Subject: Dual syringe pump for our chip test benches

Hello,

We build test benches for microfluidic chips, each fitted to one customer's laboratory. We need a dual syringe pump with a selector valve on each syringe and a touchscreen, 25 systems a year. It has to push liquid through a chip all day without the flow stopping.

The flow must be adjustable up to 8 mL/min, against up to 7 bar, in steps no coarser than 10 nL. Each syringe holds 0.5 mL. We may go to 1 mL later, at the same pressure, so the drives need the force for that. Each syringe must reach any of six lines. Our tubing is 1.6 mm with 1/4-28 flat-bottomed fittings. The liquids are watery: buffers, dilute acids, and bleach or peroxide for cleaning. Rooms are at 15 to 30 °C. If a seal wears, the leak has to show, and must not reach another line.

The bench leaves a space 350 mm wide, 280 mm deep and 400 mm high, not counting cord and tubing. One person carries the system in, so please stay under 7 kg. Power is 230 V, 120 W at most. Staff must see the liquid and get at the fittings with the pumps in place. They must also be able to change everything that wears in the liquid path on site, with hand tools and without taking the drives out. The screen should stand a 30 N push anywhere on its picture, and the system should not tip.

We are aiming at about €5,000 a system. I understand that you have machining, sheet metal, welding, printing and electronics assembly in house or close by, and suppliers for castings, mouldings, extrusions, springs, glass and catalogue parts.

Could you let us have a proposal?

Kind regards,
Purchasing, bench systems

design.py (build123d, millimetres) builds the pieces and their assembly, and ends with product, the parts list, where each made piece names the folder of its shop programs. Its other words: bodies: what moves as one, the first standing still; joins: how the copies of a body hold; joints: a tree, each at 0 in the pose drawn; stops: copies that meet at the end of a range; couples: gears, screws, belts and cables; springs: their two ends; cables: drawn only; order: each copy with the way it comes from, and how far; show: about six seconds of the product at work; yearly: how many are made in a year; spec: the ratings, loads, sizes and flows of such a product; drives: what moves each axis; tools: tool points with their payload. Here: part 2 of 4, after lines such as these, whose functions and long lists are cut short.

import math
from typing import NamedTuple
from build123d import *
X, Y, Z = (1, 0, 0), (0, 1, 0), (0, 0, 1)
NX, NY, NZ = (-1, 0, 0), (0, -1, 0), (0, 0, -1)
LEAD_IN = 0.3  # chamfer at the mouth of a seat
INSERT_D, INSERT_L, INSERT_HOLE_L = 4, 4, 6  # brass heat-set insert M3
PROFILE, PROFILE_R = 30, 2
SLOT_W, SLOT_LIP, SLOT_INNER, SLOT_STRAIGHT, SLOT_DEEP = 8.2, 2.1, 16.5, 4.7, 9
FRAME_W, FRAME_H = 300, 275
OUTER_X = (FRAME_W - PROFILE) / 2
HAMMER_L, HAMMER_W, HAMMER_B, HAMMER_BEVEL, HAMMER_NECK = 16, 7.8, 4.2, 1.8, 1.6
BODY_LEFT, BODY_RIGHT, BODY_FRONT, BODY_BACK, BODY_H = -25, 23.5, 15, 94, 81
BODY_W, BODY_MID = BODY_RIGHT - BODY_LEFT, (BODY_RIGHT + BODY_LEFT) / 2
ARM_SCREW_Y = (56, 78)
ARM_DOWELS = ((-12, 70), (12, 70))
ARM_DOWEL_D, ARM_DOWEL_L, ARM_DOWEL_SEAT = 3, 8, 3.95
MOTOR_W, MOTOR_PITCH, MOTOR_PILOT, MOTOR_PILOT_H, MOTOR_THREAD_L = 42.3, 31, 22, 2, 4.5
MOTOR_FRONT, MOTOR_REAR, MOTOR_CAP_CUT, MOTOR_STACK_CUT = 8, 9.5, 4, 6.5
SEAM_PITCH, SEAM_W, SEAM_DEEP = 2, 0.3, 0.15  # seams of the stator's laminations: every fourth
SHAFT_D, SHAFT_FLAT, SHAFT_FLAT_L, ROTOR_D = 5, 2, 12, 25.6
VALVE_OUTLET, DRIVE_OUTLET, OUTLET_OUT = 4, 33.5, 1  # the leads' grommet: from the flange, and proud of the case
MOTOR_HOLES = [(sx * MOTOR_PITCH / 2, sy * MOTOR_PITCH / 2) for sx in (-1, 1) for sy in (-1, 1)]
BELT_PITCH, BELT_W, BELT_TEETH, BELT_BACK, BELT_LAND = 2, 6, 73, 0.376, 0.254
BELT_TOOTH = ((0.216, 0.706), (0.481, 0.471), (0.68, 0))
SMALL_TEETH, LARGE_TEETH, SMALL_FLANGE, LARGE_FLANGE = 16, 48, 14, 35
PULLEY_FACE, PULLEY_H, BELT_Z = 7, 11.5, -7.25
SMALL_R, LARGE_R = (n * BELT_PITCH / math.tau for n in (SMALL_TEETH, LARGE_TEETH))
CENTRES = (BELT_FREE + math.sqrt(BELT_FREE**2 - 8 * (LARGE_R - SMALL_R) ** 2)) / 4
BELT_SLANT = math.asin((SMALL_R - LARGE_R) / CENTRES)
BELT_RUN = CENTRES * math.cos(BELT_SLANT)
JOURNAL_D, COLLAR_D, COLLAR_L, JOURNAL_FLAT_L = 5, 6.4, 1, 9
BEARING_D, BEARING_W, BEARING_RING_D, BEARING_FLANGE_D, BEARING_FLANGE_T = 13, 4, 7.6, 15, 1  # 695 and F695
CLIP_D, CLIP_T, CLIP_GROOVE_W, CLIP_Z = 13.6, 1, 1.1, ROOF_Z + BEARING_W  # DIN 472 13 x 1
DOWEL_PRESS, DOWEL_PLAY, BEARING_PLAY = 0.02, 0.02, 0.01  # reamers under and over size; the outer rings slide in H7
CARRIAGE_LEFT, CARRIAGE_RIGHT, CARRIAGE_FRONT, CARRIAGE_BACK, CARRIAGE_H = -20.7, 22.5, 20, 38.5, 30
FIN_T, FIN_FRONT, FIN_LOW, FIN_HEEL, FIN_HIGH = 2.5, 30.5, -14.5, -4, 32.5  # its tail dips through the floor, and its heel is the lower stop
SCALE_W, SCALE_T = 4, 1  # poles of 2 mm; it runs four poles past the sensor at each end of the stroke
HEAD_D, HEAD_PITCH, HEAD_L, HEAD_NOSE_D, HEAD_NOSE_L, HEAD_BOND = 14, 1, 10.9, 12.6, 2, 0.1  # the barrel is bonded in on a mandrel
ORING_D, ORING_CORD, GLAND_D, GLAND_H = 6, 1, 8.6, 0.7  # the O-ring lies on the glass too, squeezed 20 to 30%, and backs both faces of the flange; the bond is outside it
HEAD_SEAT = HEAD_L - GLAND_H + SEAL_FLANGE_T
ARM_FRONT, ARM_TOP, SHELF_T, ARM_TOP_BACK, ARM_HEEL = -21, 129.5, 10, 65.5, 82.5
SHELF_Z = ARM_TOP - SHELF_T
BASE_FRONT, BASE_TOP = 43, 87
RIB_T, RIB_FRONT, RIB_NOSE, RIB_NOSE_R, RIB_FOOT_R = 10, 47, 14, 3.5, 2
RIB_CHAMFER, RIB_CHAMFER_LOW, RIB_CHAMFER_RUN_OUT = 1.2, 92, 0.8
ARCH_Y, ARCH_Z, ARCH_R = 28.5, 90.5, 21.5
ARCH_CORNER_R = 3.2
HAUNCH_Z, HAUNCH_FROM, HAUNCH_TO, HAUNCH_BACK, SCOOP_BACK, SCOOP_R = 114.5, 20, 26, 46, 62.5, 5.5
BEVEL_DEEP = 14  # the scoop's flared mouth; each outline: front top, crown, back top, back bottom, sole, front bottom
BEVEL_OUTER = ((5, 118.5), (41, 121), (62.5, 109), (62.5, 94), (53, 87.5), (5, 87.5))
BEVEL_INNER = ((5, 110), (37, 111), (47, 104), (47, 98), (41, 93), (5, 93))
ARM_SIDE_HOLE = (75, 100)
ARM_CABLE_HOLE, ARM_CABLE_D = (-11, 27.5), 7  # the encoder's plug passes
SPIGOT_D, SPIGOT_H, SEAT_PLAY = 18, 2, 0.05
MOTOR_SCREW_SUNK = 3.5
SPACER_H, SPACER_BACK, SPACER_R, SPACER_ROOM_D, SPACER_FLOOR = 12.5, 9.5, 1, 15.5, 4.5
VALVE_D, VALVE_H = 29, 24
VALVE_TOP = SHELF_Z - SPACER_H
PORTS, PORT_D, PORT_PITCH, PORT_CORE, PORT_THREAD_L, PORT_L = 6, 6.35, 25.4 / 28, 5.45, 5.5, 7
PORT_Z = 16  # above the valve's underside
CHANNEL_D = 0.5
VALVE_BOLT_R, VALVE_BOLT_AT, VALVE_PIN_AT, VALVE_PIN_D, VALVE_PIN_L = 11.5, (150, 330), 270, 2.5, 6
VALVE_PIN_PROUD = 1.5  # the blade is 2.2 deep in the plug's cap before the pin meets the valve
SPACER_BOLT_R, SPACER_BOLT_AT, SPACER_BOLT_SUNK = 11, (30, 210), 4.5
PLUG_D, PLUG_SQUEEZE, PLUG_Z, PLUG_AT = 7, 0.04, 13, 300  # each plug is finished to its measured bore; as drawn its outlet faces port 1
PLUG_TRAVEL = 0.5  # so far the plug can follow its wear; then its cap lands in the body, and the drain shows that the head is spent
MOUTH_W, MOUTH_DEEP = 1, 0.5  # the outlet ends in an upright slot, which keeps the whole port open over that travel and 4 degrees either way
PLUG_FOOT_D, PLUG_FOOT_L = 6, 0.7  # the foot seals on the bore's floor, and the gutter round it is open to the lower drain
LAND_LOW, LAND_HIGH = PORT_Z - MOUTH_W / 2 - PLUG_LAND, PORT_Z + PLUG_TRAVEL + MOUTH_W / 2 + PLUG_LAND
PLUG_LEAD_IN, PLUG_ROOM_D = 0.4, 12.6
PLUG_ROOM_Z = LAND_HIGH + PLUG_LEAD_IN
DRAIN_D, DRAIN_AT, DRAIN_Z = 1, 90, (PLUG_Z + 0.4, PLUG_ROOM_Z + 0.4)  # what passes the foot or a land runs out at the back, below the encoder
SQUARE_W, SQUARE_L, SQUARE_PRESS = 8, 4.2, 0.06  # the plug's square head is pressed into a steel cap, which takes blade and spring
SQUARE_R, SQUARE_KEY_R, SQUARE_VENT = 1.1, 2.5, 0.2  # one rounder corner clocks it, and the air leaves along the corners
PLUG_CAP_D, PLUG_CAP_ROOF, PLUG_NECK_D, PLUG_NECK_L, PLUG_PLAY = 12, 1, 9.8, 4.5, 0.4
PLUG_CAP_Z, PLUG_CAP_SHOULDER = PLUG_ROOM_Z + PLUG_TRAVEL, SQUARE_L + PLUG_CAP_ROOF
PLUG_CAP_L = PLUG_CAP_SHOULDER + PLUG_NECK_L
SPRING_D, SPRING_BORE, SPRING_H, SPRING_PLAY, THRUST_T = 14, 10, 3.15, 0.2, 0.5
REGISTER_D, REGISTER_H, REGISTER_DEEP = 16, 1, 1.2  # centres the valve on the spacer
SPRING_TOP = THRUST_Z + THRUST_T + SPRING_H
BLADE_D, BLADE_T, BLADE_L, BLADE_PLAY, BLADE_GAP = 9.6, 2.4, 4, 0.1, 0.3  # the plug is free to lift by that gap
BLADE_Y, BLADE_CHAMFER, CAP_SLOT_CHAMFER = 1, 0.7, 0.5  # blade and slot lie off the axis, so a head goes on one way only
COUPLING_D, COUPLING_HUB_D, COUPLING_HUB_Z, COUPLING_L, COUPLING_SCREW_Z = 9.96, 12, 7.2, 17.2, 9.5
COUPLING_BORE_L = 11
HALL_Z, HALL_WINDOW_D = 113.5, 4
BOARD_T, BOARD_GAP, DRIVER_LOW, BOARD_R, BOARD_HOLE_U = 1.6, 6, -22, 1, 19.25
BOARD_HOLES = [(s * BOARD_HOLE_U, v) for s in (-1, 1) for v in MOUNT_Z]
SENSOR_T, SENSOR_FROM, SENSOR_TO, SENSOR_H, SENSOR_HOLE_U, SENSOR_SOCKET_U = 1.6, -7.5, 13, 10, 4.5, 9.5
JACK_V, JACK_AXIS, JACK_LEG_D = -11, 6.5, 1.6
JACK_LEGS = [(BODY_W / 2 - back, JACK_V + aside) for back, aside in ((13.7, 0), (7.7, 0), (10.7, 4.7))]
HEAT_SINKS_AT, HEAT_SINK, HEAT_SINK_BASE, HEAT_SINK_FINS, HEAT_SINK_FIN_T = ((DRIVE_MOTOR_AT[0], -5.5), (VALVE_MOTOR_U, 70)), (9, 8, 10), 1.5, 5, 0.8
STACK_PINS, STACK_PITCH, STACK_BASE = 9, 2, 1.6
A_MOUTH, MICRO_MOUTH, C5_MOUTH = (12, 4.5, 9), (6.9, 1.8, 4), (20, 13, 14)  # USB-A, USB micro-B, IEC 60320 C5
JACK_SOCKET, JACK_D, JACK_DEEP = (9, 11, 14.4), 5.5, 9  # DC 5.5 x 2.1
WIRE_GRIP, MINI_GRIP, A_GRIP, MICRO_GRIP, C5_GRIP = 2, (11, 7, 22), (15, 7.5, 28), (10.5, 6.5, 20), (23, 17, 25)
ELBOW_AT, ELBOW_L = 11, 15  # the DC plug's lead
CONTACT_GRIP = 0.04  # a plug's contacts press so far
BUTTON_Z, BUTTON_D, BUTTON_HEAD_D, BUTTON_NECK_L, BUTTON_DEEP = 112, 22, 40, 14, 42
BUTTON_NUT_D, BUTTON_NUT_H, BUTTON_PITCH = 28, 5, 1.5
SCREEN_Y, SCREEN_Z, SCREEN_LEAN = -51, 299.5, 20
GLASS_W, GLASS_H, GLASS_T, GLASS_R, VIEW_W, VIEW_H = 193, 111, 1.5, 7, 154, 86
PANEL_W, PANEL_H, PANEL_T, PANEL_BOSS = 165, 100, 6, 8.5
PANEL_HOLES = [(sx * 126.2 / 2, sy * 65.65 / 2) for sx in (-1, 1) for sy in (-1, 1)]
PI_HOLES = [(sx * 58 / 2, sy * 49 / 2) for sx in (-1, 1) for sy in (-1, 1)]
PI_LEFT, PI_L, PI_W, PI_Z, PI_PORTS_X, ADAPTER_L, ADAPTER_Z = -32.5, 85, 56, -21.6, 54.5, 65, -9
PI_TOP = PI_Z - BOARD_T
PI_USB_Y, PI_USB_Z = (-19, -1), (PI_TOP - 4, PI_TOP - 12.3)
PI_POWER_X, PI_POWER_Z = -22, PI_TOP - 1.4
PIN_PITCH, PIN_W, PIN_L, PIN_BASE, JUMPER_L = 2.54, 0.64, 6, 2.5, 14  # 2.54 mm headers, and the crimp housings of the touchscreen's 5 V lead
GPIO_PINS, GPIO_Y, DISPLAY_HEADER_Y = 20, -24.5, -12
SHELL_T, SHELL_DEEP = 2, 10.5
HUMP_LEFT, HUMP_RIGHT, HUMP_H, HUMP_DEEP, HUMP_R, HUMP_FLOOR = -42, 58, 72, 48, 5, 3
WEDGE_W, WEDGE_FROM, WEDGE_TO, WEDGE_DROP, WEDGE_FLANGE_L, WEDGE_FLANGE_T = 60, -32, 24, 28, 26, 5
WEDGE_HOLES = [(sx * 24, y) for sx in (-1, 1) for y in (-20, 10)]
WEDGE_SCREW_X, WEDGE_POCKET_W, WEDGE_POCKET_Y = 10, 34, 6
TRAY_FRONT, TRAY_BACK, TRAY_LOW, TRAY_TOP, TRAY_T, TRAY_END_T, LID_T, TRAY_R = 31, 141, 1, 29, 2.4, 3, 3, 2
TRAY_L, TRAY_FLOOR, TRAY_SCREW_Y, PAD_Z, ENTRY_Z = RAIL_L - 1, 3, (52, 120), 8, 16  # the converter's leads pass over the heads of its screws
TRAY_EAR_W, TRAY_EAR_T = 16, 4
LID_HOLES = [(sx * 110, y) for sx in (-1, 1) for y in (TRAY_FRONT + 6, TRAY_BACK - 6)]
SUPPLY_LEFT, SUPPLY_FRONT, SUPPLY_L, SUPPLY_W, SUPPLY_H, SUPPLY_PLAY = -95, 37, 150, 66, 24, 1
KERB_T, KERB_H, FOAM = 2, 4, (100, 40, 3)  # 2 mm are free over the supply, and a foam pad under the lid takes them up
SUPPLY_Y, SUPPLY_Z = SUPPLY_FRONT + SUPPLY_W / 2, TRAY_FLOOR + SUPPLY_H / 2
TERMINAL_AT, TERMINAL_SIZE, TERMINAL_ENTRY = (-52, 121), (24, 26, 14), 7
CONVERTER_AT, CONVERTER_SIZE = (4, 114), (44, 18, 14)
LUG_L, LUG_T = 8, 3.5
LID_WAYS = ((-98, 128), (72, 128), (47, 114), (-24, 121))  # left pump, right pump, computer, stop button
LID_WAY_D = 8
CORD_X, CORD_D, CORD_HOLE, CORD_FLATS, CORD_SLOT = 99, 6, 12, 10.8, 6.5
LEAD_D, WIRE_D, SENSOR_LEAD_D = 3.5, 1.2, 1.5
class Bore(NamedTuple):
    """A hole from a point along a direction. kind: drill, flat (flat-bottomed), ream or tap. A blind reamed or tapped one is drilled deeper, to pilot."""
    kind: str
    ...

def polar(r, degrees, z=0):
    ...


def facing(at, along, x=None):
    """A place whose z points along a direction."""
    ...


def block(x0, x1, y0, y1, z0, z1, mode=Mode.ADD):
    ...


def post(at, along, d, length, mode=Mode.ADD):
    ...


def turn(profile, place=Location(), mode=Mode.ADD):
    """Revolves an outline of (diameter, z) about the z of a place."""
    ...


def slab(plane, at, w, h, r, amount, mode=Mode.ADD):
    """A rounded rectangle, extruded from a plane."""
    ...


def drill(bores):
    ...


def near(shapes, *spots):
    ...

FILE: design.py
# ---------------------------------------------------------------- valve
ARM_BORES = [
    Bore("flat", (0, 0, ARM_TOP), NZ, MOTOR_PILOT + SEAT_PLAY, MOTOR_PILOT_H + 0.2, lead=LEAD_IN),
    Bore("flat", (0, 0, SHELF_Z), Z, SPIGOT_D, SHELF_T, lead=LEAD_IN),
    *[Bore("drill", (x, y, ARM_TOP), NZ, 3.4, SHELF_T) for x, y in MOTOR_HOLES],
    *[Bore("flat", (x, y, SHELF_Z), Z, 6, MOTOR_SCREW_SUNK) for x, y in MOTOR_HOLES],
    *[Bore("tap", polar(SPACER_BOLT_R, a, SHELF_Z), Z, 2.5, 4.8, 5.8) for a in SPACER_BOLT_AT],
    Bore("drill", (*ARM_CABLE_HOLE, ARM_TOP), NZ, ARM_CABLE_D, ARM_TOP - HAUNCH_Z + 1, lead=LEAD_IN),
    *[Bore("tap", (0, y, BODY_H), Z, 4, 9.5, 11) for y in ARM_SCREW_Y],
    *[Bore("ream", (x, y, BODY_H), Z, ARM_DOWEL_D + DOWEL_PLAY, 4.5, 5.2, LEAD_IN) for x, y in ARM_DOWELS],
    *[Bore("tap", (x, *ARM_SIDE_HOLE), way, 4, 6, 7.5) for x, way in ((BODY_LEFT, X), (BODY_RIGHT, NX))],
]


def on_arch(y):
    return y, ARCH_Z + math.sqrt(ARCH_R**2 - (y - ARCH_Y) ** 2)


def arm_side():
    """The arm's outline, with the arch of its middle rib."""
    with BuildSketch() as side:
        with BuildLine():
            Polyline(on_arch(RIB_NOSE), (RIB_NOSE, SHELF_Z), (ARM_FRONT, SHELF_Z), (ARM_FRONT, ARM_TOP), (ARM_TOP_BACK, ARM_TOP), (BODY_BACK, ARM_HEEL), (BODY_BACK, BODY_H),
                     (BASE_FRONT, BODY_H), (BASE_FRONT, BASE_TOP), (RIB_FRONT, BASE_TOP), on_arch(RIB_FRONT))
            ThreePointArc(on_arch(RIB_FRONT), on_arch(ARCH_Y), on_arch(RIB_NOSE))
        make_face()
        fillet(near(side.vertices(), (RIB_NOSE, SHELF_Z), (RIB_FRONT, BASE_TOP), on_arch(RIB_FRONT)), ARCH_CORNER_R)
        fillet(near(side.vertices(), on_arch(RIB_NOSE)), 1)
    return side.sketch


def arch_opening():
    """The part of the arch whose edges are chamfered."""
    ahead = RIB_NOSE - 5
    with BuildSketch() as opening:
        with BuildLine():
            Polyline(on_arch(ahead), (ahead, RIB_CHAMFER_LOW), (RIB_FRONT, RIB_CHAMFER_LOW), on_arch(RIB_FRONT))
            ThreePointArc(on_arch(RIB_FRONT), on_arch(ARCH_Y), on_arch(ahead))
        make_face()
        fillet(opening.vertices(), ARCH_CORNER_R)
    return opening.sketch


def arch_chamfer(outward):
    opening = arch_opening()
    with BuildPart() as cone:
        extrude(Plane.YZ.offset(outward * (RIB_T / 2 - RIB_CHAMFER - 0.5)) * offset(opening, -0.5, mode=Mode.PRIVATE), 0.5 + RIB_CHAMFER + RIB_CHAMFER_RUN_OUT, dir=(outward, 0, 0), taper=-45)
    return cone.part


def arm_scoop():
    """What is cut away on each side of the rib."""
    corners = [(SCOOP_BACK, BASE_TOP), (HAUNCH_BACK, HAUNCH_Z), (HAUNCH_TO, HAUNCH_Z), (HAUNCH_FROM, SHELF_Z)]
    with BuildSketch() as scoop:
        Polygon((0, BASE_TOP), *corners, (0, SHELF_Z), align=None)
        fillet(near(scoop.vertices(), *corners, (0, BASE_TOP), (0, SHELF_Z)), SCOOP_R)
    return scoop.sketch


def bevel_edges(points):
    front_top, crown, back_top, back_low, sole, front_low = points
    with BuildLine():
        edges = [Line(front_top, crown), Bezier(crown, (back_top[0], crown[1]), back_top), Line(back_top, back_low), Bezier(back_low, (back_low[0], sole[1]), sole),
                 Line(sole, front_low), Line(front_low, front_top)]
    return edges


def bevel_outline(points):
    edges = bevel_edges(points)
    with BuildSketch() as outline:
        make_face(edges)
    return outline.sketch


def arm_bevel(x, inward):
    """The flared mouth of the scoop in the side at x."""
    outer, inner = bevel_outline(BEVEL_OUTER), bevel_outline(BEVEL_INNER)
    with BuildPart() as bevel:
        loft([(Plane.YZ.offset(x) * outer).face(), (Plane.YZ.offset(x + inward * BEVEL_DEEP) * inner).face()], ruled=True)
    return bevel.part


def scoop_room(inward):
    outline = arm_scoop()
    with BuildPart() as room:
        extrude(Plane.YZ.offset(-inward * RIB_T / 2) * outline, BODY_W / 2, dir=(-inward, 0, 0))
        fillet(room.faces().sort_by(Axis.X)[-1 if inward > 0 else 0].edges(), RIB_FOOT_R)
    return room.part


def rib_plan():
    """The rib from below, with its rounded nose."""
    with BuildSketch() as plan:
        with Locations((0, RIB_NOSE)):
            Rectangle(RIB_T, RIB_FRONT - RIB_NOSE, align=(Align.CENTER, Align.MIN))
        fillet(plan.vertices().group_by(Axis.Y)[0], RIB_NOSE_R)
    return plan.sketch


def nose_room():
    """What is cut away round the rib's nose, which blends into the shelf."""
    plan = rib_plan()
    with BuildPart() as rib:
        block(-2 * RIB_T, 2 * RIB_T, 0, BODY_BACK, SHELF_Z, ARM_TOP)
        extrude(Pos(0, 0, SHELF_Z) * plan, SHELF_Z - ARCH_Z, dir=NZ)
        fillet(rib.faces().filter_by(Plane.XY).sort_by(Axis.Z)[1].inner_wires()[0].edges(), RIB_FOOT_R)
    with BuildPart() as room:
        block(-RIB_T, RIB_T, RIB_NOSE - RIB_T / 2, RIB_NOSE + RIB_NOSE_R, ARCH_Z, SHELF_Z)
        add(rib.part, mode=Mode.SUBTRACT)
    return room.part


def make_valve_arm():
    side, nose = arm_side(), nose_room()
    cuts = [shape for x, inward in ((BODY_LEFT, 1), (BODY_RIGHT, -1)) for shape in (scoop_room(inward), arm_bevel(x, inward), arch_chamfer(-inward))]
    with BuildPart() as arm:
        extrude(Plane.YZ.offset(BODY_LEFT) * side, BODY_W, dir=X)
        for shape in [*cuts, nose]:
            add(shape, mode=Mode.SUBTRACT)
        drill(ARM_BORES)
    return arm.part


SPACER_BORES = [
    Bore("flat", (0, 0, SPACER_H + SPIGOT_H), NZ, SPACER_ROOM_D, SPACER_H + SPIGOT_H - SPACER_FLOOR),
    Bore("drill", (0, 0, -REGISTER_H), Z, PLUG_NECK_D + PLUG_PLAY, SPACER_FLOOR + REGISTER_H),
    Bore("flat", (0, 0, -REGISTER_H), Z, SPRING_D + SPRING_PLAY, SPRING_TOP - VALVE_TOP + REGISTER_H, lead=0.2),
    *[Bore("tap", polar(VALVE_BOLT_R, a), Z, 3, 7, 8.2) for a in VALVE_BOLT_AT],
    *[Bore("drill", polar(SPACER_BOLT_R, a), Z, 2.9, SPACER_H) for a in SPACER_BOLT_AT],
    *[Bore("flat", polar(SPACER_BOLT_R, a), Z, 5, SPACER_BOLT_SUNK) for a in SPACER_BOLT_AT],
    Bore("ream", polar(VALVE_BOLT_R, VALVE_PIN_AT), Z, VALVE_PIN_D - DOWEL_PRESS, VALVE_PIN_L - VALVE_PIN_PROUD, VALVE_PIN_L - VALVE_PIN_PROUD + 0.8, 0.2),
    Bore("drill", (0, SPACER_BACK, HALL_Z - VALVE_TOP), NY, HALL_WINDOW_D, 3),
    *[Bore("tap", (s * SENSOR_HOLE_U, SPACER_BACK, HALL_Z - VALVE_TOP), NY, 2, 4.2) for s in (-1, 1)],
]


def spacer_plan():
    r = VALVE_D / 2
    with BuildSketch() as plan:
        with BuildLine():
            Polyline((r, 0), (r, SPACER_BACK), (-r, SPACER_BACK), (-r, 0))
            ThreePointArc((-r, 0), (0, -r), (r, 0))
        make_face()
        fillet(plan.vertices().group_by(Axis.Y)[-1], SPACER_R)
    return plan.sketch


def make_valve_spacer():
    plan, top, low = spacer_plan(), SPIGOT_D - SEAT_PLAY, REGISTER_D - SEAT_PLAY
    with BuildPart() as spacer:
        extrude(plan, SPACER_H, dir=Z)
        turn([(0, 0), (top, 0), (top, SPIGOT_H - LEAD_IN), (top - 2 * LEAD_IN, SPIGOT_H), (0, SPIGOT_H)], Pos(0, 0, SPACER_H))
        turn([(0, 0), (low, 0), (low, LEAD_IN - REGISTER_H), (low - 2 * LEAD_IN, -REGISTER_H), (0, -REGISTER_H)])
        drill(SPACER_BORES)
    return spacer.part


PORT_ANGLES = [360 * k / PORTS for k in range(PORTS)]
VALVE_BORES = [
    *[Bore("drill", polar(VALVE_BOLT_R, a, VALVE_H), NZ, 3.2, VALVE_H) for a in VALVE_BOLT_AT],
    Bore("drill", polar(VALVE_BOLT_R, VALVE_PIN_AT, VALVE_H), NZ, VALVE_PIN_D + 0.05, VALVE_PIN_PROUD + 1, lead=0.2),
    *[Bore("drill", polar(VALVE_D / 2, DRAIN_AT, z), polar(-1, DRAIN_AT), DRAIN_D, (VALVE_D - d) / 2 + 0.3) for z, d in zip(DRAIN_Z, (PLUG_D, PLUG_ROOM_D))],
]
VALVE_CHANNELS = [Bore("drill", polar(VALVE_D / 2 - PORT_L, a, PORT_Z), polar(-1, a), CHANNEL_D, (VALVE_D - PLUG_D) / 2 - PORT_L + 0.5) for a in PORT_ANGLES]
HEAD_THREAD_L = HEAD_SEAT - HEAD_NOSE_L + 0.3
VALVE_OUTSIDE = [(VALVE_D - 0.8, 0), (VALVE_D, 0.4), (VALVE_D, VALVE_H)]
VALVE_SEAT = [(REGISTER_D + 0.6, VALVE_H), (REGISTER_D, VALVE_H - 0.3), (REGISTER_D, VALVE_H - REGISTER_DEEP), (PLUG_ROOM_D, VALVE_H - REGISTER_DEEP), (PLUG_ROOM_D, PLUG_ROOM_Z),
              (PLUG_D + PLUG_LEAD_IN, PLUG_ROOM_Z), (PLUG_D, LAND_HIGH), (PLUG_D, PLUG_Z)]
SYRINGE_CHANNEL = Bore("drill", (0, 0, PLUG_Z), NZ, CHANNEL_D, PLUG_Z - HEAD_SEAT)


def make_valve_body():
    core, r = HEAD_D - HEAD_PITCH, VALVE_D / 2
    with BuildPart() as valve:
        turn([(HEAD_D, 0), *VALVE_OUTSIDE, *VALVE_SEAT, (0, PLUG_Z), (0, HEAD_SEAT), (core, HEAD_SEAT), (core, HEAD_THREAD_L), (HEAD_D, HEAD_THREAD_L)])
        for a in PORT_ANGLES:
            turn([(0, 0), (PORT_D, 0), (PORT_D, PORT_THREAD_L), (PORT_CORE, PORT_THREAD_L), (PORT_CORE, PORT_L), (0, PORT_L)], facing(polar(r, a, PORT_Z), polar(-1, a)), Mode.SUBTRACT)
        drill([SYRINGE_CHANNEL, *VALVE_CHANNELS, *VALVE_BORES])
    return valve.part


PLUG_STEM_D, PLUG_STEM_L, PLUG_OUTLET_Z = PLUG_D + PLUG_SQUEEZE, PLUG_CAP_Z - PLUG_Z, PORT_Z - PLUG_Z
PLUG_STEM = [(PLUG_FOOT_D, 0), (PLUG_FOOT_D, PLUG_FOOT_L), (PLUG_STEM_D, LAND_LOW - PLUG_Z), (PLUG_STEM_D, PLUG_STEM_L)]
PLUG_RISER = Bore("drill", (0, 0, 0), Z, CHANNEL_D, PLUG_OUTLET_Z + CHANNEL_D / 2 + 0.1)
PLUG_OUTLET = Bore("drill", (PLUG_D / 2 - MOUTH_DEEP, 0, PLUG_OUTLET_Z), NX, CHANNEL_D, PLUG_D / 2 - MOUTH_DEEP + 0.1)
CAP_SLOT_W = BLADE_T + BLADE_PLAY
PLUG_CAP = [(0, 0), (PLUG_CAP_D - 0.4, 0), (PLUG_CAP_D, 0.2), (PLUG_CAP_D, PLUG_CAP_SHOULDER), (PLUG_NECK_D, PLUG_CAP_SHOULDER), (PLUG_NECK_D, PLUG_CAP_L - 0.4), (PLUG_NECK_D - 0.8, PLUG_CAP_L), (0, PLUG_CAP_L)]


def drive_square(press=0, vent=0):
    with BuildSketch() as square:
        Rectangle(SQUARE_W + press, SQUARE_W + press)
        key, *others = square.vertices().sort_by_distance((-SQUARE_W, SQUARE_W))
        fillet(others, SQUARE_R + vent)
        fillet(near(square.vertices(), tuple(key)), SQUARE_KEY_R + vent)
    return square.sketch


def plug_head():
    return drive_square(SQUARE_PRESS, SQUARE_VENT)


def cap_socket():
    return Rot(0, 0, PLUG_AT) * drive_square()


def make_valve_plug():
    """Its outlet points along x."""
    head = plug_head()
    with BuildPart() as plug:
        turn([(0, 0), *PLUG_STEM, (0, PLUG_STEM_L)])
        extrude(Pos(0, 0, PLUG_STEM_L) * head, SQUARE_L, dir=Z)
        chamfer(plug.edges().group_by(Axis.Z)[-1], LEAD_IN)
        with BuildSketch(Plane.YZ.offset(PLUG_D / 2 - MOUTH_DEEP)):
            with Locations((0, PLUG_OUTLET_Z + PLUG_TRAVEL / 2)):
                SlotCenterToCenter(PLUG_TRAVEL, MOUTH_W, rotation=90)
        extrude(amount=PLUG_D, mode=Mode.SUBTRACT)
        drill([PLUG_RISER, PLUG_OUTLET])
    return plug.part


def make_plug_cap():
    pocket = cap_socket()
    with BuildPart() as cap:
        turn(PLUG_CAP)
        extrude(pocket, SQUARE_L, dir=Z, mode=Mode.SUBTRACT)
        chamfer(cap.faces().sort_by(Axis.Z)[0].inner_wires()[0].edges(), LEAD_IN)
        with BuildSketch(Plane.YZ):
            flank = [(CAP_SLOT_W / 2, PLUG_CAP_L - BLADE_L), (CAP_SLOT_W / 2, PLUG_CAP_L - CAP_SLOT_CHAMFER), (CAP_SLOT_W / 2 + CAP_SLOT_CHAMFER, PLUG_CAP_L)]
            Polygon(*[(BLADE_Y + y, z) for y, z in flank], *[(BLADE_Y - y, z) for y, z in reversed(flank)], align=None)
        extrude(amount=PLUG_NECK_D, both=True, mode=Mode.SUBTRACT)
    return cap.part


COUPLING = [(0, 0), (BLADE_D - 0.8, 0), (BLADE_D, 0.4), (BLADE_D, BLADE_L), (COUPLING_D, BLADE_L + 0.2), (COUPLING_D, COUPLING_HUB_Z), (COUPLING_HUB_D, COUPLING_HUB_Z),
            (COUPLING_HUB_D, COUPLING_L - 0.4), (COUPLING_HUB_D - 0.8, COUPLING_L), (0, COUPLING_L)]
COUPLING_BORE = Bore("ream", (0, 0, COUPLING_L), NZ, SHAFT_D, COUPLING_BORE_L, COUPLING_BORE_L + 0.7, LEAD_IN)
COUPLING_SCREW_BORE = Bore("tap", (0, -COUPLING_HUB_D / 2, COUPLING_SCREW_Z), Y, 3, (COUPLING_HUB_D - SHAFT_D) / 2 + 0.8)


def make_coupling():
    with BuildPart() as coupling:
        turn(COUPLING)
        for s in (-1, 1):
            with BuildSketch(Plane.YZ):
                beside = [(BLADE_T / 2 - BLADE_CHAMFER, 0), (COUPLING_D, 0), (COUPLING_D, BLADE_L), (BLADE_T / 2, BLADE_L), (BLADE_T / 2, BLADE_CHAMFER)]
                Polygon(*[(BLADE_Y + s * y, z) for y, z in beside[::s]], align=None)
            extrude(amount=COUPLING_D, both=True, mode=Mode.SUBTRACT)
        drill([COUPLING_BORE, COUPLING_SCREW_BORE])
    return coupling.part


# ---------------------------------------------------------------- boards
def bare_board(u0, u1, v0, v1, thick, holes, d, legs=()):
    with BuildPart() as board:
        slab(Plane.XY, ((u0 + u1) / 2, (v0 + v1) / 2), u1 - u0, v1 - v0, BOARD_R, thick)
        drill([Bore("drill", (u, v, 0), Z, d, thick) for u, v in holes] + [Bore("drill", (u, v, 0), Z, JACK_LEG_D, thick) for u, v in legs])
    return board.part


def make_driver_board():
    return bare_board(-BODY_W / 2, BODY_W / 2, DRIVER_LOW, BODY_H, BOARD_T, BOARD_HOLES, 3.2, JACK_LEGS)


def make_controller_board():
    return bare_board(-BODY_W / 2, BODY_W / 2, -1, BODY_H + 1, BOARD_T, BOARD_HOLES, 3.2)


def make_encoder_board():
    return bare_board(SENSOR_FROM, SENSOR_TO, -SENSOR_H / 2, SENSOR_H / 2, SENSOR_T, [(-SENSOR_HOLE_U, 0), (SENSOR_HOLE_U, 0)], 2.2)


# ---------------------------------------------------------------- screen and supply box
def make_screen_shell():
    hump = ((HUMP_LEFT + HUMP_RIGHT) / 2, 0)
    with BuildPart() as shell:
        slab(Plane.XY.offset(-GLASS_T), (0, 0), GLASS_W, GLASS_H, GLASS_R, GLASS_T - SHELL_DEEP)
        fillet(shell.edges().group_by(Axis.Z)[0], SHELL_T)
        slab(Plane.XY.offset(-SHELL_DEEP), hump, HUMP_RIGHT - HUMP_LEFT, HUMP_H, HUMP_R, SHELL_DEEP - HUMP_DEEP)
        fillet(shell.edges().group_by(Axis.Z)[0], SHELL_T)
        slab(Plane.XY, (0, 0), GLASS_W - 2 * SHELL_T, GLASS_H - 2 * SHELL_T, GLASS_R - SHELL_T, -PANEL_BOSS, Mode.SUBTRACT)
        slab(Plane.XY, hump, HUMP_RIGHT - HUMP_LEFT - 2 * SHELL_T, HUMP_H - 2 * SHELL_T, HUMP_R - SHELL_T, HUMP_FLOOR - HUMP_DEEP, Mode.SUBTRACT)
        slab(Plane.YZ.offset(HUMP_RIGHT), (0, PI_TOP - 8), PI_W, 17, 1.5, -2 * SHELL_T, Mode.SUBTRACT)  # USB and network ports
        slab(Plane.XZ.offset(-HUMP_H / 2), (PI_POWER_X, PI_POWER_Z), MICRO_GRIP[0] + 2, MICRO_GRIP[1] + 2, 2, 2 * SHELL_T, Mode.SUBTRACT)
        with BuildSketch(Plane.XZ):  # vents, below and above
            with Locations((20, -(SHELL_DEEP + HUMP_DEEP) / 2)):
                with GridLocations(6, 1, 10, 1):
                    SlotOverall(20, 2.5, rotation=90)
        extrude(amount=HUMP_H / 2, both=True, mode=Mode.SUBTRACT)
        drill([Bore("drill", (x, y, -SHELL_DEEP), Z, 3.4, SHELL_T) for x, y in PANEL_HOLES] + [Bore("drill", (x, y, -HUMP_DEEP), Z, 3.4, HUMP_FLOOR) for x, y in WEDGE_HOLES])
    return shell.part


SCREEN_OUT, SCREEN_UP = (0, -math.cos(math.radians(SCREEN_LEAN)), math.sin(math.radians(SCREEN_LEAN))), (0, math.sin(math.radians(SCREEN_LEAN)), math.cos(math.radians(SCREEN_LEAN)))
SCREEN = facing((0, SCREEN_Y, SCREEN_Z), SCREEN_OUT, X)


def at_place(place, *point):
    return tuple((place * Pos(*point)).position)


def make_screen_wedge():
    """Its origin is on the top rail's upper front edge."""
    lean = Pos(0, 0, -FRAME_H) * SCREEN
    on_shell = lambda y, off=0: at_place(lean, 0, y, -HUMP_DEEP - off)[1:]
    with BuildPart() as wedge:
        with BuildSketch(Plane.YZ):
            Polygon(on_shell(WEDGE_FROM), (0, -WEDGE_DROP), (0, 0), (WEDGE_FLANGE_L, 0), (WEDGE_FLANGE_L, WEDGE_FLANGE_T), on_shell(WEDGE_TO, WEDGE_FLANGE_T), on_shell(WEDGE_TO), align=None)
        extrude(amount=WEDGE_W / 2, both=True)
        slab(Plane.XY.offset(WEDGE_FLANGE_T), (0, WEDGE_POCKET_Y + PROFILE / 2), WEDGE_POCKET_W, PROFILE, 3, PROFILE, Mode.SUBTRACT)
        drill([Bore("drill", (s * WEDGE_SCREW_X, PROFILE / 2, 0), Z, 4.5, WEDGE_FLANGE_T) for s in (-1, 1)])
        drill([Bore("flat", at_place(lean, x, y, -HUMP_DEEP), tuple(-Vector(SCREEN_OUT)), INSERT_D, INSERT_HOLE_L) for x, y in WEDGE_HOLES])
    return wedge.part


def lug_holes(at, size):
    return [(at[0] + s * (size[0] + LUG_L) / 2, at[1]) for s in (-1, 1)]


LUG_HOLES = lug_holes(TERMINAL_AT, TERMINAL_SIZE) + lug_holes(CONVERTER_AT, CONVERTER_SIZE)
TRAY_MID, TRAY_W = (TRAY_FRONT + TRAY_BACK) / 2, TRAY_BACK - TRAY_FRONT


def make_supply_tray():
    floor, nest = Plane.XY.offset(TRAY_FLOOR), (SUPPLY_LEFT + SUPPLY_L / 2, SUPPLY_Y)
    with BuildPart() as tray:
        slab(Plane.XY.offset(TRAY_LOW), (0, TRAY_MID), TRAY_L, TRAY_W, TRAY_R, TRAY_TOP - TRAY_LOW)
        for y in TRAY_SCREW_Y:  # ears, which lie on the feet
            block(-TRAY_L / 2, TRAY_L / 2, y - TRAY_EAR_W / 2, y + TRAY_EAR_W / 2, TRAY_TOP, PROFILE)
            slab(Plane.XY.offset(PROFILE), (0, y), 2 * OUTER_X + TRAY_EAR_W, TRAY_EAR_W, 4, TRAY_EAR_T)
        slab(floor, (0, TRAY_MID), TRAY_L - 2 * TRAY_END_T, TRAY_W - 2 * TRAY_T, 1, PROFILE + TRAY_EAR_T, Mode.SUBTRACT)
        slab(floor, nest, SUPPLY_L + 2 * (SUPPLY_PLAY + KERB_T), SUPPLY_W + 2 * (SUPPLY_PLAY + KERB_T), 4, KERB_H)  # a kerb round the supply
        slab(floor, nest, SUPPLY_L + 2 * SUPPLY_PLAY, SUPPLY_W + 2 * SUPPLY_PLAY, 2, KERB_H, Mode.SUBTRACT)
        slab(floor, (SUPPLY_LEFT + SUPPLY_L, SUPPLY_Y), 4 * (SUPPLY_PLAY + KERB_T), C5_GRIP[0] + 2, 1, KERB_H, Mode.SUBTRACT)  # open for the mains connector
        for x, y in LID_HOLES:
            post((x, y, TRAY_FLOOR), Z, 9, TRAY_TOP - TRAY_FLOOR)
        for (x, y), (length, width, _) in ((TERMINAL_AT, TERMINAL_SIZE), (CONVERTER_AT, CONVERTER_SIZE)):
            slab(floor, (x, y), length + 2 * LUG_L, LUG_L, 2, PAD_Z - TRAY_FLOOR)
        drill([Bore("flat", (x, y, TRAY_TOP), NZ, INSERT_D, INSERT_HOLE_L) for x, y in LID_HOLES])
        drill([Bore("drill", (x, y, PAD_Z), NZ, 2.3, PAD_Z - TRAY_LOW) for x, y in LUG_HOLES])
        drill([Bore("drill", (s * OUTER_X, y, PROFILE), Z, 4.5, TRAY_EAR_T) for s in (-1, 1) for y in TRAY_SCREW_Y])
        with BuildSketch(Plane.XZ.offset(-TRAY_BACK)):
            with Locations((CORD_X, SUPPLY_Z)):
                Circle(CORD_HOLE / 2)
                Rectangle(CORD_HOLE, CORD_FLATS, mode=Mode.INTERSECT)
                Rectangle(CORD_SLOT, TRAY_TOP, align=(Align.CENTER, Align.MIN))  # the cord, with its plugs on, is laid in from above
            with Locations((0, SUPPLY_Z)):
                with GridLocations(7, 1, 24, 1):  # vents
                    SlotOverall(14, 3, rotation=90)
        extrude(amount=TRAY_T, mode=Mode.SUBTRACT)
        with BuildSketch(floor):
            with Locations(nest):
                with GridLocations(10, 1, 13, 1):
                    SlotOverall(44, 4, rotation=90)
        extrude(amount=-TRAY_FLOOR, mode=Mode.SUBTRACT)
    return tray.part


LID_W = TRAY_L - 2 * TRAY_END_T - 1
LID_BORES = [Bore("drill", (x, y, LID_T), NZ, 3.4, LID_T, lead=1.66) for x, y in LID_HOLES]  # countersunk for ISO 10642 M3


def make_supply_lid():
    with BuildPart() as lid:
        slab(Plane.XY, (0, TRAY_MID), LID_W, TRAY_W, TRAY_R, LID_T)
        drill(LID_BORES + [Bore("drill", (x, y, 0), Z, LID_WAY_D, LID_T) for x, y in LID_WAYS])
    return lid.part


# ---------------------------------------------------------------- bought: fasteners
def key_socket(z, across, deep):
    with BuildSketch(Plane.XY.offset(z)) as hexagon:
        RegularPolygon(across / 2, 6, major_radius=False)
    extrude(hexagon.sketch, deep, dir=NZ, mode=Mode.SUBTRACT)


def shank(m, length):
    return [(0, -length), (0.76 * m, -length), (m, 0.12 * m - length)]


def cap_screw(m, length):  # ISO 4762
    head, key = {2.5: (4.5, 2), 3: (5.5, 2.5), 4: (7, 3)}[m]
    with BuildPart() as screw:
        turn([*shank(m, length), (m, 0), (head, 0), (head, 0.9 * m), (head - 0.16 * m, m), (0, m)])
        key_socket(m, key, 0.55 * m)
    return screw.part


def domed_screw(m, length, head, high, rim, flat):
    with BuildPart() as screw:
        with BuildSketch(Plane.XZ):
            with BuildLine():
                Polyline((flat / 2, high), (0, high), *[(d / 2, z) for d, z in shank(m, length)], (m / 2, 0), (head / 2, 0), (head / 2, rim))
                RadiusArc((head / 2, rim), (flat / 2, high), -0.62 * head)
            make_face()
        revolve(axis=Axis.Z)
    return screw.part


def button_screw(m, length):  # ISO 7380
    head, high, key = {3: (5.7, 1.65, 2), 4: (7.6, 2.2, 2.5), 8: (14, 4.4, 5)}[m]
    blank = domed_screw(m, length, head, high, 0.15 * high, 1.2 * key)
    with BuildPart() as screw:
        add(blank)
        key_socket(high, key, 0.6 * high)
    return screw.part


def pan_screw(m, length):  # ISO 7045, and the tapping screw
    head, high = {2: (4, 1.6), 2.5: (5, 2.1), 2.9: (5.5, 2.4)}[m]
    blank = domed_screw(m, length, head, high, 0.45 * high, 0.6 * head)
    with BuildPart() as screw:
        add(blank)
        with Locations((0, 0, high)):
            Box(0.5 * head, 0.12 * head, high, mode=Mode.SUBTRACT)
            Box(0.12 * head, 0.5 * head, high, mode=Mode.SUBTRACT)
    return screw.part


def sunk_screw(m, length):  # ISO 10642
    with BuildPart() as screw:
        turn([*shank(m, length), (m, -0.62 * m), (2.24 * m, 0), (0, 0)])
        key_socket(0, {3: 2, 4: 2.5}[m], 0.44 * m)
    return screw.part


def set_screw(m, length):  # ISO 4026
    with BuildPart() as screw:
        turn([*shank(m, length), (m, 0), (0, 0)])
        key_socket(0, m / 2, m / 2)
    return screw.part


def dowel(d, length):
    with BuildPart() as pin:
        turn([(0, 0), (0.8 * d, 0), (d, 0.1 * d), (d, length - 0.1 * d), (0.8 * d, length), (0, length)])
    return pin.part


def ring(outer, inner, high, edge=0):
    with BuildPart() as part:
        post((0, 0, 0), Z, outer, high)
        if edge:
            chamfer(part.edges().filter_by(GeomType.CIRCLE), edge)
        post((0, 0, 0), Z, inner, high, Mode.SUBTRACT)
    return part.part


def make_insert():
    with BuildPart() as insert:
        turn([(3, 0), (INSERT_D, 0), (INSERT_D, -INSERT_L), (3, -INSERT_L)])
    return insert.part


def make_hammer_nut():
    half = HAMMER_L / 2
    with BuildPart() as nut:
        with BuildSketch(Plane.YZ):
            Polygon((-half, 0), (-half, HAMMER_BEVEL - HAMMER_B), (HAMMER_BEVEL - half, -HAMMER_B), (half - HAMMER_BEVEL, -HAMMER_B), (half, HAMMER_BEVEL - HAMMER_B), (half, 0), align=None)
        extrude(amount=HAMMER_W / 2, both=True)
        with BuildSketch() as plan:
            Rectangle(HAMMER_W, HAMMER_L)
            fillet([v for v in plan.vertices() if v.X * v.Y > 0], HAMMER_W * 0.45)
        extrude(amount=-HAMMER_B, mode=Mode.INTERSECT)
        with BuildSketch() as neck:
            Rectangle(HAMMER_W, HAMMER_W)
            fillet([v for v in neck.vertices() if v.X * v.Y > 0], HAMMER_W * 0.45)
        extrude(amount=HAMMER_NECK)
        Cylinder(2, 4 * HAMMER_B, mode=Mode.SUBTRACT)
    return nut.part


def make_standoff():
    with BuildPart() as standoff:
        with BuildSketch():
            RegularPolygon(5.5 / 2, 6, major_radius=False, rotation=30)
        extrude(amount=BOARD_GAP)
        turn([*shank(3, 6), (3, 0), (0, 0)])
        post((0, 0, BOARD_GAP), NZ, 3, 4.5, Mode.SUBTRACT)
    return standoff.part

def make_circlip():
    with BuildPart() as clip:
        with BuildSketch():
            Circle(CLIP_D / 2)
            with Locations((0, -0.35)):
                Circle(CLIP_D / 2 - 1.45, mode=Mode.SUBTRACT)
            with Locations((-2.9, -4.5), (2.9, -4.5)):
                Circle(1.4)
                Circle(0.7, mode=Mode.SUBTRACT)
            Rectangle(3, CLIP_D, align=(Align.CENTER, Align.MAX), mode=Mode.SUBTRACT)
        extrude(amount=CLIP_T)
    return clip.part


# ---------------------------------------------------------------- bought: drive parts
def make_flanged_ring():
    with BuildPart() as outer:
        turn([(BEARING_RING_D + 0.2, 0), (BEARING_D - 0.6, 0), (BEARING_D, 0.3), (BEARING_D, BEARING_W - BEARING_FLANGE_T), (BEARING_FLANGE_D, BEARING_W - BEARING_FLANGE_T),
              (BEARING_FLANGE_D, BEARING_W), (BEARING_RING_D + 0.2, BEARING_W)])
    return outer.part


def motor_outline(cut):
    with BuildSketch() as square:
        Rectangle(MOTOR_W, MOTOR_W)
        chamfer(square.vertices(), cut)
        fillet(square.vertices(), 2)
    return square.sketch


def motor_slice(top, high, cut):
    extrude(Pos(0, 0, top) * motor_outline(cut), high, dir=NZ)


def motor_caps(length, outlet, side):
    """The flange lies on z = 0 and the shaft points up; the leads leave at that side of y."""
    with BuildPart() as caps:
        motor_slice(0, MOTOR_FRONT, MOTOR_CAP_CUT)
        motor_slice(MOTOR_REAR - length, MOTOR_REAR, MOTOR_CAP_CUT)
        chamfer(caps.edges().group_by(Axis.Z)[0], 0.5)
        post((0, 0, 0), Z, MOTOR_PILOT, MOTOR_PILOT_H)
        block(-4, 4, side * MOTOR_W / 2, side * (MOTOR_W / 2 + OUTLET_OUT), -outlet - 2, -outlet + 2)
        post((0, 0, -length), Z, SHAFT_D + 0.06, length + MOTOR_PILOT_H, Mode.SUBTRACT)
        post((0, 0, -length), Z, 9, 2.5, Mode.SUBTRACT)
        for x, y in MOTOR_HOLES:
            post((x, y, 0), NZ, 3, MOTOR_THREAD_L, Mode.SUBTRACT)
            post((x, y, -length), Z, 6.2, 2, Mode.SUBTRACT)
    return caps.part


def motor_stator(length):
    stack, outline = length - MOTOR_FRONT - MOTOR_REAR, motor_outline(MOTOR_STACK_CUT)
    with BuildSketch() as seam:
        Circle(MOTOR_W)
        add(offset(outline, -SEAM_DEEP, mode=Mode.PRIVATE), mode=Mode.SUBTRACT)
    seams = [Pos(0, 0, SEAM_W / 2 - MOTOR_FRONT - k * SEAM_PITCH) * seam.face() for k in range(1, round(stack / SEAM_PITCH))]
    with BuildPart() as stator:
        motor_slice(-MOTOR_FRONT, stack, MOTOR_STACK_CUT)
        extrude(Sketch(seams), SEAM_W, dir=NZ, mode=Mode.SUBTRACT)
        post((0, 0, 0), NZ, ROTOR_D + 0.4, length, Mode.SUBTRACT)
    return stator.part


def motor_rotor(length, shaft):
    with BuildPart() as rotor:
        turn([(0, 3 - length), (SHAFT_D, 3 - length), (SHAFT_D, shaft - 0.3), (SHAFT_D - 0.6, shaft), (0, shaft)])
        post((0, 0, -MOTOR_FRONT - 0.1), NZ, ROTOR_D, length - MOTOR_FRONT - MOTOR_REAR - 0.2)
        block(-SHAFT_D, SHAFT_D, SHAFT_FLAT, SHAFT_D, shaft - SHAFT_FLAT_L, shaft, Mode.SUBTRACT)
    return rotor.part


def motor_case_screws(length):
    with BuildPart() as screws:
        for x, y in MOTOR_HOLES:
            turn([(0, 2), (5.5, 2), (5.5, 0.4), (4, -0.5), (0, -0.5)], Pos(x, y, -length))
            with Locations((x, y, -length - 0.5)):
                Box(3, 0.7, 2.4, mode=Mode.SUBTRACT)
                Box(0.7, 3, 2.4, mode=Mode.SUBTRACT)
    return screws.part


def belt_point(s, h):
    """The point s along the loop from the small pulley, h outside the pitch line; the large pulley lies along x."""
    a, wrap = BELT_SLANT, LARGE_R * (math.pi - 2 * BELT_SLANT)
    if s < BELT_RUN:
        return (SMALL_R + h) * math.sin(a) + s * math.cos(a), (SMALL_R + h) * math.cos(a) - s * math.sin(a)
    if (s := s - BELT_RUN) < wrap:
        t = math.pi / 2 - a - s / LARGE_R
        return CENTRES + (LARGE_R + h) * math.cos(t), (LARGE_R + h) * math.sin(t)
    if (s := s - wrap) < BELT_RUN:
        return CENTRES + (LARGE_R + h) * math.sin(a) - s * math.cos(a), -(LARGE_R + h) * math.cos(a) - s * math.sin(a)
    t = a - math.pi / 2 - (s - BELT_RUN) / SMALL_R
    return (SMALL_R + h) * math.cos(t), (SMALL_R + h) * math.sin(t)


def make_belt():
    half = [(u, -BELT_LAND - depth) for u, depth in BELT_TOOTH]
    teeth = [belt_point((k + 0.5) * BELT_PITCH + u, h) for k in range(BELT_TEETH) for u, h in [(-u, h) for u, h in half[::-1]] + half]
    (x1, y1), (x2, y2) = belt_point(0, BELT_BACK), belt_point(BELT_RUN, BELT_BACK)
    with BuildPart() as belt:
        with BuildSketch():
            with BuildLine():
                Line((x1, y1), (x2, y2))
                ThreePointArc((x2, y2), (CENTRES + LARGE_R + BELT_BACK, 0), (x2, -y2))
                Line((x2, -y2), (x1, -y1))
                ThreePointArc((x1, -y1), (-SMALL_R - BELT_BACK, 0), (x1, y1))
            make_face()
            Polygon(*teeth[::-1], align=None, mode=Mode.SUBTRACT)
        extrude(amount=BELT_W / 2, both=True)
    return belt.part


def pulley(teeth, radius, flange, first):
    """GT2, in the belt's coordinates; first: the angle of a groove."""
    with BuildSketch() as groove:
        Polygon((0.3, 0.72), (-0.75, 0.56), (-0.75, -0.56), (0.3, -0.72), align=None)
    with BuildPart() as wheel:
        with BuildSketch():
            Circle(radius - BELT_LAND)
            with PolarLocations(radius - BELT_LAND, teeth, math.degrees(first)):
                add(groove.sketch, mode=Mode.SUBTRACT)
        extrude(amount=PULLEY_FACE / 2, both=True)
        for s in (-1, 1):
            turn([(0, s * PULLEY_FACE / 2), (2 * radius + 0.8, s * PULLEY_FACE / 2), (flange, s * (PULLEY_H / 2 - 1)), (flange, s * (PULLEY_H / 2 - 0.3)), (flange - 0.6, s * PULLEY_H / 2), (0, s * PULLEY_H / 2)])
    return wheel.part


def make_motor_pulley():
    blank = pulley(SMALL_TEETH, SMALL_R, SMALL_FLANGE, math.pi / 2 - BELT_SLANT + BELT_PITCH / 2 / SMALL_R)
    with BuildPart() as wheel:
        add(blank)
        with BuildSketch():  # a D bore, 0.02 tight
            Circle(SHAFT_D / 2 - 0.01)
            with Locations((SHAFT_FLAT, 0)):
                Rectangle(SHAFT_D, SHAFT_D, align=(Align.MIN, Align.CENTER), mode=Mode.SUBTRACT)
        extrude(amount=PULLEY_H, both=True, mode=Mode.SUBTRACT)
    return wheel.part


def make_screw_pulley():
    blank = pulley(LARGE_TEETH, LARGE_R, LARGE_FLANGE, math.pi / 2 - BELT_SLANT + (BELT_RUN - BELT_PITCH / 2) / LARGE_R)
    with BuildPart() as wheel:
        add(blank)
        drill([Bore("ream", (0, 0, PULLEY_H / 2), NZ, JOURNAL_D, PULLEY_H, lead=LEAD_IN), Bore("tap", (0, 0, 0), X, 3, LARGE_R)])
    return wheel.part


def make_scale():
    with BuildPart() as strip:
        block(CARRIAGE_LEFT - SCALE_T, CARRIAGE_LEFT, FIN_FRONT, FIN_FRONT + SCALE_W, FIN_LOW, FIN_HIGH)
    return strip.part


def make_heat_sink():
    w, h, deep = HEAT_SINK
    with BuildPart() as sink:
        Box(w, h, HEAT_SINK_BASE, align=(Align.CENTER, Align.CENTER, Align.MIN))
        with GridLocations(1, (h - HEAT_SINK_FIN_T) / (HEAT_SINK_FINS - 1), 1, HEAT_SINK_FINS):
            Box(w, HEAT_SINK_FIN_T, deep, align=(Align.CENTER, Align.CENTER, Align.MIN))
    return sink.part


def make_oring():
    with BuildPart() as oring:
        Torus((ORING_D + ORING_CORD) / 2, ORING_CORD / 2)
    return oring.part


# ---------------------------------------------------------------- bought: connectors; a mouth lies on z = 0 and opens upward
def keyed(place, mouth, mode):
    """A plug's nose, or the room for it; two bevelled corners key it."""
    w, t, deep = mouth
    if mode == Mode.ADD:
        w, t = w + CONTACT_GRIP, t + CONTACT_GRIP
    with BuildSketch(Plane(place)) as outline:
        Rectangle(w, t)
        chamfer(outline.vertices().group_by(Axis.Y)[0], t / 5)
    extrude(outline.sketch, deep, dir=-Plane(place).z_dir, mode=mode)


def socket(size, mouth):
    with BuildPart() as shell:
        Box(*size, align=(Align.CENTER, Align.CENTER, Align.MAX))
        keyed(Location(), mouth, Mode.SUBTRACT)
    return shell.part


def wire_plug(mouth):
    with BuildPart() as housing:
        Box(mouth[0] + 0.8, mouth[1] + 0.8, WIRE_GRIP, align=(Align.CENTER, Align.CENTER, Align.MIN))
        keyed(Location(), mouth, Mode.ADD)
    return housing.part


def moulded_plug(mouth, grip, cable):
    w, t, length = grip
    with BuildPart() as plug:
        slab(Plane.XY, (0, 0), w, t, 0.3 * t, 0.7 * length)
        turn([(0, 0.7 * length), (cable + 2.4, 0.7 * length), (cable + 0.8, length), (0, length)])
        keyed(Location(), mouth, Mode.ADD)
    return plug.part


def make_power_jack():
    w, high, length = JACK_SOCKET
    with BuildPart() as jack:
        block(-w / 2, w / 2, -JACK_AXIS, high - JACK_AXIS, -length, 0)
        post((0, 0, 0), NZ, JACK_D, JACK_DEEP, Mode.SUBTRACT)
    return jack.part


def make_power_plug():
    with BuildPart() as plug:
        turn([(0, -JACK_DEEP), (JACK_D - 0.8, -JACK_DEEP), (JACK_D + CONTACT_GRIP, 0.4 - JACK_DEEP), (JACK_D + CONTACT_GRIP, 0), (9, 0), (9, ELBOW_AT + 3.5), (7, ELBOW_AT + 4.5), (0, ELBOW_AT + 4.5)])
        turn([(0, 0), (7, 0), (LEAD_D + 1, ELBOW_L), (0, ELBOW_L)], facing((0, 0, ELBOW_AT), Y))
    return plug.part


def stack_pins(mode):
    with Locations((0, 0, STACK_BASE)):
        with GridLocations(STACK_PITCH, STACK_PITCH, 2, STACK_PINS):
            Box(0.5, 0.5, 3.5, align=(Align.CENTER, Align.CENTER, Align.MIN), mode=mode)


def make_stack_header():
    with BuildPart() as header:
        Box(2 * STACK_PITCH, STACK_PINS * STACK_PITCH, STACK_BASE, align=(Align.CENTER, Align.CENTER, Align.MIN))
        stack_pins(Mode.ADD)
    return header.part


def make_stack_socket():
    with BuildPart() as strip:
        block(-STACK_PITCH, STACK_PITCH, -STACK_PINS * STACK_PITCH / 2, STACK_PINS * STACK_PITCH / 2, STACK_BASE, BOARD_GAP)
        stack_pins(Mode.SUBTRACT)
    return strip.part


def pin_header(place, columns, rows):
    """The top of its base lies on the place's z = 0."""
    with Locations(place):
        Box(columns * PIN_PITCH, rows * PIN_PITCH, PIN_BASE, align=(Align.CENTER, Align.CENTER, Align.MAX))
        with GridLocations(PIN_PITCH, PIN_PITCH, columns, rows):
            Box(PIN_W, PIN_W, PIN_L, align=(Align.CENTER, Align.CENTER, Align.MIN))


def make_jumper_plug():
    with BuildPart() as housing:
        Box(2 * PIN_PITCH, PIN_PITCH, JUMPER_L, align=(Align.CENTER, Align.CENTER, Align.MIN))
        with GridLocations(PIN_PITCH, PIN_PITCH, 2, 1):
            Box(PIN_W - CONTACT_GRIP, PIN_W - CONTACT_GRIP, PIN_L + 1, align=(Align.CENTER, Align.CENTER, Align.MIN), mode=Mode.SUBTRACT)
    return housing.part


# ---------------------------------------------------------------- bought: screen, computer, supply
JUMPER_X = (2 - GPIO_PINS / 2) * PIN_PITCH  # pins 4 and 6 of the computer's header
GPIO_POWER = facing((JUMPER_X, GPIO_Y - PIN_PITCH / 2, PI_TOP - PIN_BASE), NZ, X)
DISPLAY_POWER = facing((JUMPER_X, DISPLAY_HEADER_Y, ADAPTER_Z - BOARD_T - PIN_PITCH / 2), NY, X)


def make_touch_glass():
    with BuildPart() as glass:
        slab(Plane.XY, (0, 0), GLASS_W, GLASS_H, GLASS_R, -GLASS_T)
        Box(VIEW_W, VIEW_H, 4 * GLASS_T, mode=Mode.SUBTRACT)
    return glass.part


def make_display_panel():
    with BuildPart() as panel:
        Box(VIEW_W, VIEW_H, GLASS_T, align=(Align.CENTER, Align.CENTER, Align.MAX))
    return panel.part


def make_display_back():
    with BuildPart() as back:
        slab(Plane.XY.offset(-GLASS_T), (0, 0), PANEL_W, PANEL_H, 1, GLASS_T - PANEL_T)
        for x, y in PANEL_HOLES:
            post((x, y, -PANEL_T), NZ, 8, PANEL_BOSS - PANEL_T)
            post((x, y, -PANEL_BOSS), Z, 3, 5, Mode.SUBTRACT)
        for x, y in PI_HOLES:
            post((x, y, -PANEL_T), NZ, 5, -PI_Z - PANEL_T)
            post((x, y, PI_Z), Z, 2.5, 6, Mode.SUBTRACT)
    return back.part


def make_display_board():
    top = ADAPTER_Z - BOARD_T
    with BuildPart() as board:
        slab(Plane.XY.offset(ADAPTER_Z), (0, 0), ADAPTER_L, PI_W, 3, -BOARD_T)
        block(PI_LEFT, PI_LEFT + 5, -10, 10, top, top - 2.5)  # ribbon socket
        pin_header(DISPLAY_POWER, 2, 1)
        block(-6, 6, -6, 6, top, top - 1.4)
        drill([Bore("drill", (x, y, ADAPTER_Z), NZ, 5, BOARD_T) for x, y in PI_HOLES])
    return board.part


PI_USB = [facing((PI_PORTS_X, PI_USB_Y[0], z), X, Y) for z in PI_USB_Z]
PI_POWER = facing((PI_POWER_X, PI_W / 2 + 1, PI_POWER_Z), Y, X)


def make_computer_board():
    with BuildPart() as board:
        slab(Plane.XY.offset(PI_Z), (PI_LEFT + PI_L / 2, 0), PI_L, PI_W, 3, -BOARD_T)
        drill([Bore("drill", (x, y, PI_Z), NZ, 2.7, BOARD_T) for x, y in PI_HOLES])
    return board.part


def make_computer_chips():
    with BuildPart() as chips:
        block(-12, 2, -10, 4, PI_TOP, PI_TOP - 2)  # processor
        block(20, 28, -8, 0, PI_TOP, PI_TOP - 1)
        pin_header(facing((0, GPIO_Y, PI_TOP - PIN_BASE), NZ, X), GPIO_PINS, 2)
        block(PI_LEFT + 2, PI_LEFT + 5, -11, 11, PI_TOP, PI_TOP - 5.5)  # ribbon socket
    return chips.part


def make_computer_ports():
    with BuildPart() as ports:
        for y in PI_USB_Y:
            block(PI_PORTS_X - 17, PI_PORTS_X, y - 6.6, y + 6.6, PI_TOP, PI_TOP - 15.6)
            for z in PI_USB_Z:
                keyed(facing((PI_PORTS_X, y, z), X, Y), A_MOUTH, Mode.SUBTRACT)
        block(PI_PORTS_X - 21, PI_PORTS_X, 9.8, 25.7, PI_TOP, PI_TOP - 13.5)  # network
        block(PI_PORTS_X - 14, PI_PORTS_X, 12, 23.5, PI_TOP - 3, PI_TOP - 11, Mode.SUBTRACT)
        block(-8, 7, PI_W / 2 - 10, PI_W / 2 + 1, PI_TOP, PI_TOP - 6)  # HDMI
        block(PI_POWER_X - 3.9, PI_POWER_X + 3.9, PI_W / 2 - 4.5, PI_W / 2 + 1, PI_TOP, 2 * PI_POWER_Z - PI_TOP)
        keyed(PI_POWER, MICRO_MOUTH, Mode.SUBTRACT)
    return ports.part


SUPPLY_INLET = facing((SUPPLY_L, 0, 0), X, Y)
SUPPLY_BOOT = 5


def make_power_supply():
    with BuildPart() as supply:
        Box(SUPPLY_L, SUPPLY_W, SUPPLY_H, align=(Align.MIN, Align.CENTER, Align.CENTER))
        fillet(supply.edges(), 2)
        post((0, 0, 0), NX, 7, SUPPLY_BOOT)
        keyed(SUPPLY_INLET, C5_MOUTH, Mode.SUBTRACT)
    return supply.part


def make_supply_pad():
    with BuildPart() as pad:
        Box(*FOAM, align=(Align.CENTER, Align.CENTER, Align.MAX))
    return pad.part


def lugged(size, entries):
    """A unit with a fixing lug at each end, and leads that enter beside or above them."""
    with BuildPart() as unit:
        slab(Plane.XY, (0, 0), size[0], size[1], 1, size[2])
        slab(Plane.XY, (0, 0), size[0] + 2 * LUG_L, LUG_L, 2, LUG_T)
        drill([Bore("drill", (x, y, 0), Z, 3.2, LUG_T) for x, y in lug_holes((0, 0), size)])
        for y in entries:
            for x in (-size[0] / 4, size[0] / 4):
                block(x - 4, x + 4, y - 4, y + 4, size[2], size[2] + 1.5)  # levers
    return unit.part


def make_lead_grip():
    with BuildPart() as grip:
        turn([(LEAD_D, -2.5), (LID_WAY_D - 1, -2.5), (LID_WAY_D + 1, 0), (LID_WAY_D, 0), (LID_WAY_D, LID_T), (11, LID_T), (11, LID_T + 1.4), (9.8, LID_T + 2), (LEAD_D, LID_T + 2)])
    return grip.part


def make_lead_clip():
    """It stands on a profile's face, with the slot along x."""
    side = SLOT_W / 2 + CONTACT_GRIP / 2
    half = [(side - 1.2, 0), (side - 1.2, -4.4), (side - 0.5, -4.4), (side + 0.7, -SLOT_LIP), (side, -SLOT_LIP), (side, 0), (6, 0), (6, 1.5)]
    with BuildPart() as clip:
        with BuildSketch(Plane.YZ):
            Polygon(*half, *[(-y, z) for y, z in reversed(half)], align=None)
            with Locations((0, LEAD_D)):
                Circle(LEAD_D / 2 + 1.2)
                Circle(LEAD_D / 2, mode=Mode.SUBTRACT)
                Rectangle(0.75 * LEAD_D, LEAD_D, align=(Align.CENTER, Align.MIN), mode=Mode.SUBTRACT)
        extrude(amount=4, both=True)
    return clip.part


def make_cord_bushing():
    with BuildPart() as bushing:
        turn([(0, -9.6), (CORD_HOLE - 1.8, -9.6), (CORD_HOLE + 1, -TRAY_T), (CORD_HOLE, -TRAY_T), (CORD_HOLE, 0), (0, 0)])
        Box(2 * CORD_HOLE, CORD_FLATS, 32, mode=Mode.INTERSECT)
        turn([(0, 0), (15, 0), (15, 5.6), (13.4, 6.4), (0, 6.4)])
        Cylinder(CORD_D / 2, 32, mode=Mode.SUBTRACT)
    return bushing.part


def make_stop_button():
    """Its collar lies on z = 0."""
    with BuildPart() as button:
        turn([(0, -BUTTON_DEEP), (BUTTON_D - 2, -BUTTON_DEEP), (BUTTON_D - 2, -BUTTON_NECK_L), (BUTTON_D, -BUTTON_NECK_L), (BUTTON_D, 0), (BUTTON_NUT_D, 0), (BUTTON_NUT_D, 4), (BUTTON_D, 4),
              (BUTTON_D, 12), (BUTTON_HEAD_D, 15), (BUTTON_HEAD_D, 23), (BUTTON_HEAD_D - 8, 27), (0, 27)])
    return button.part
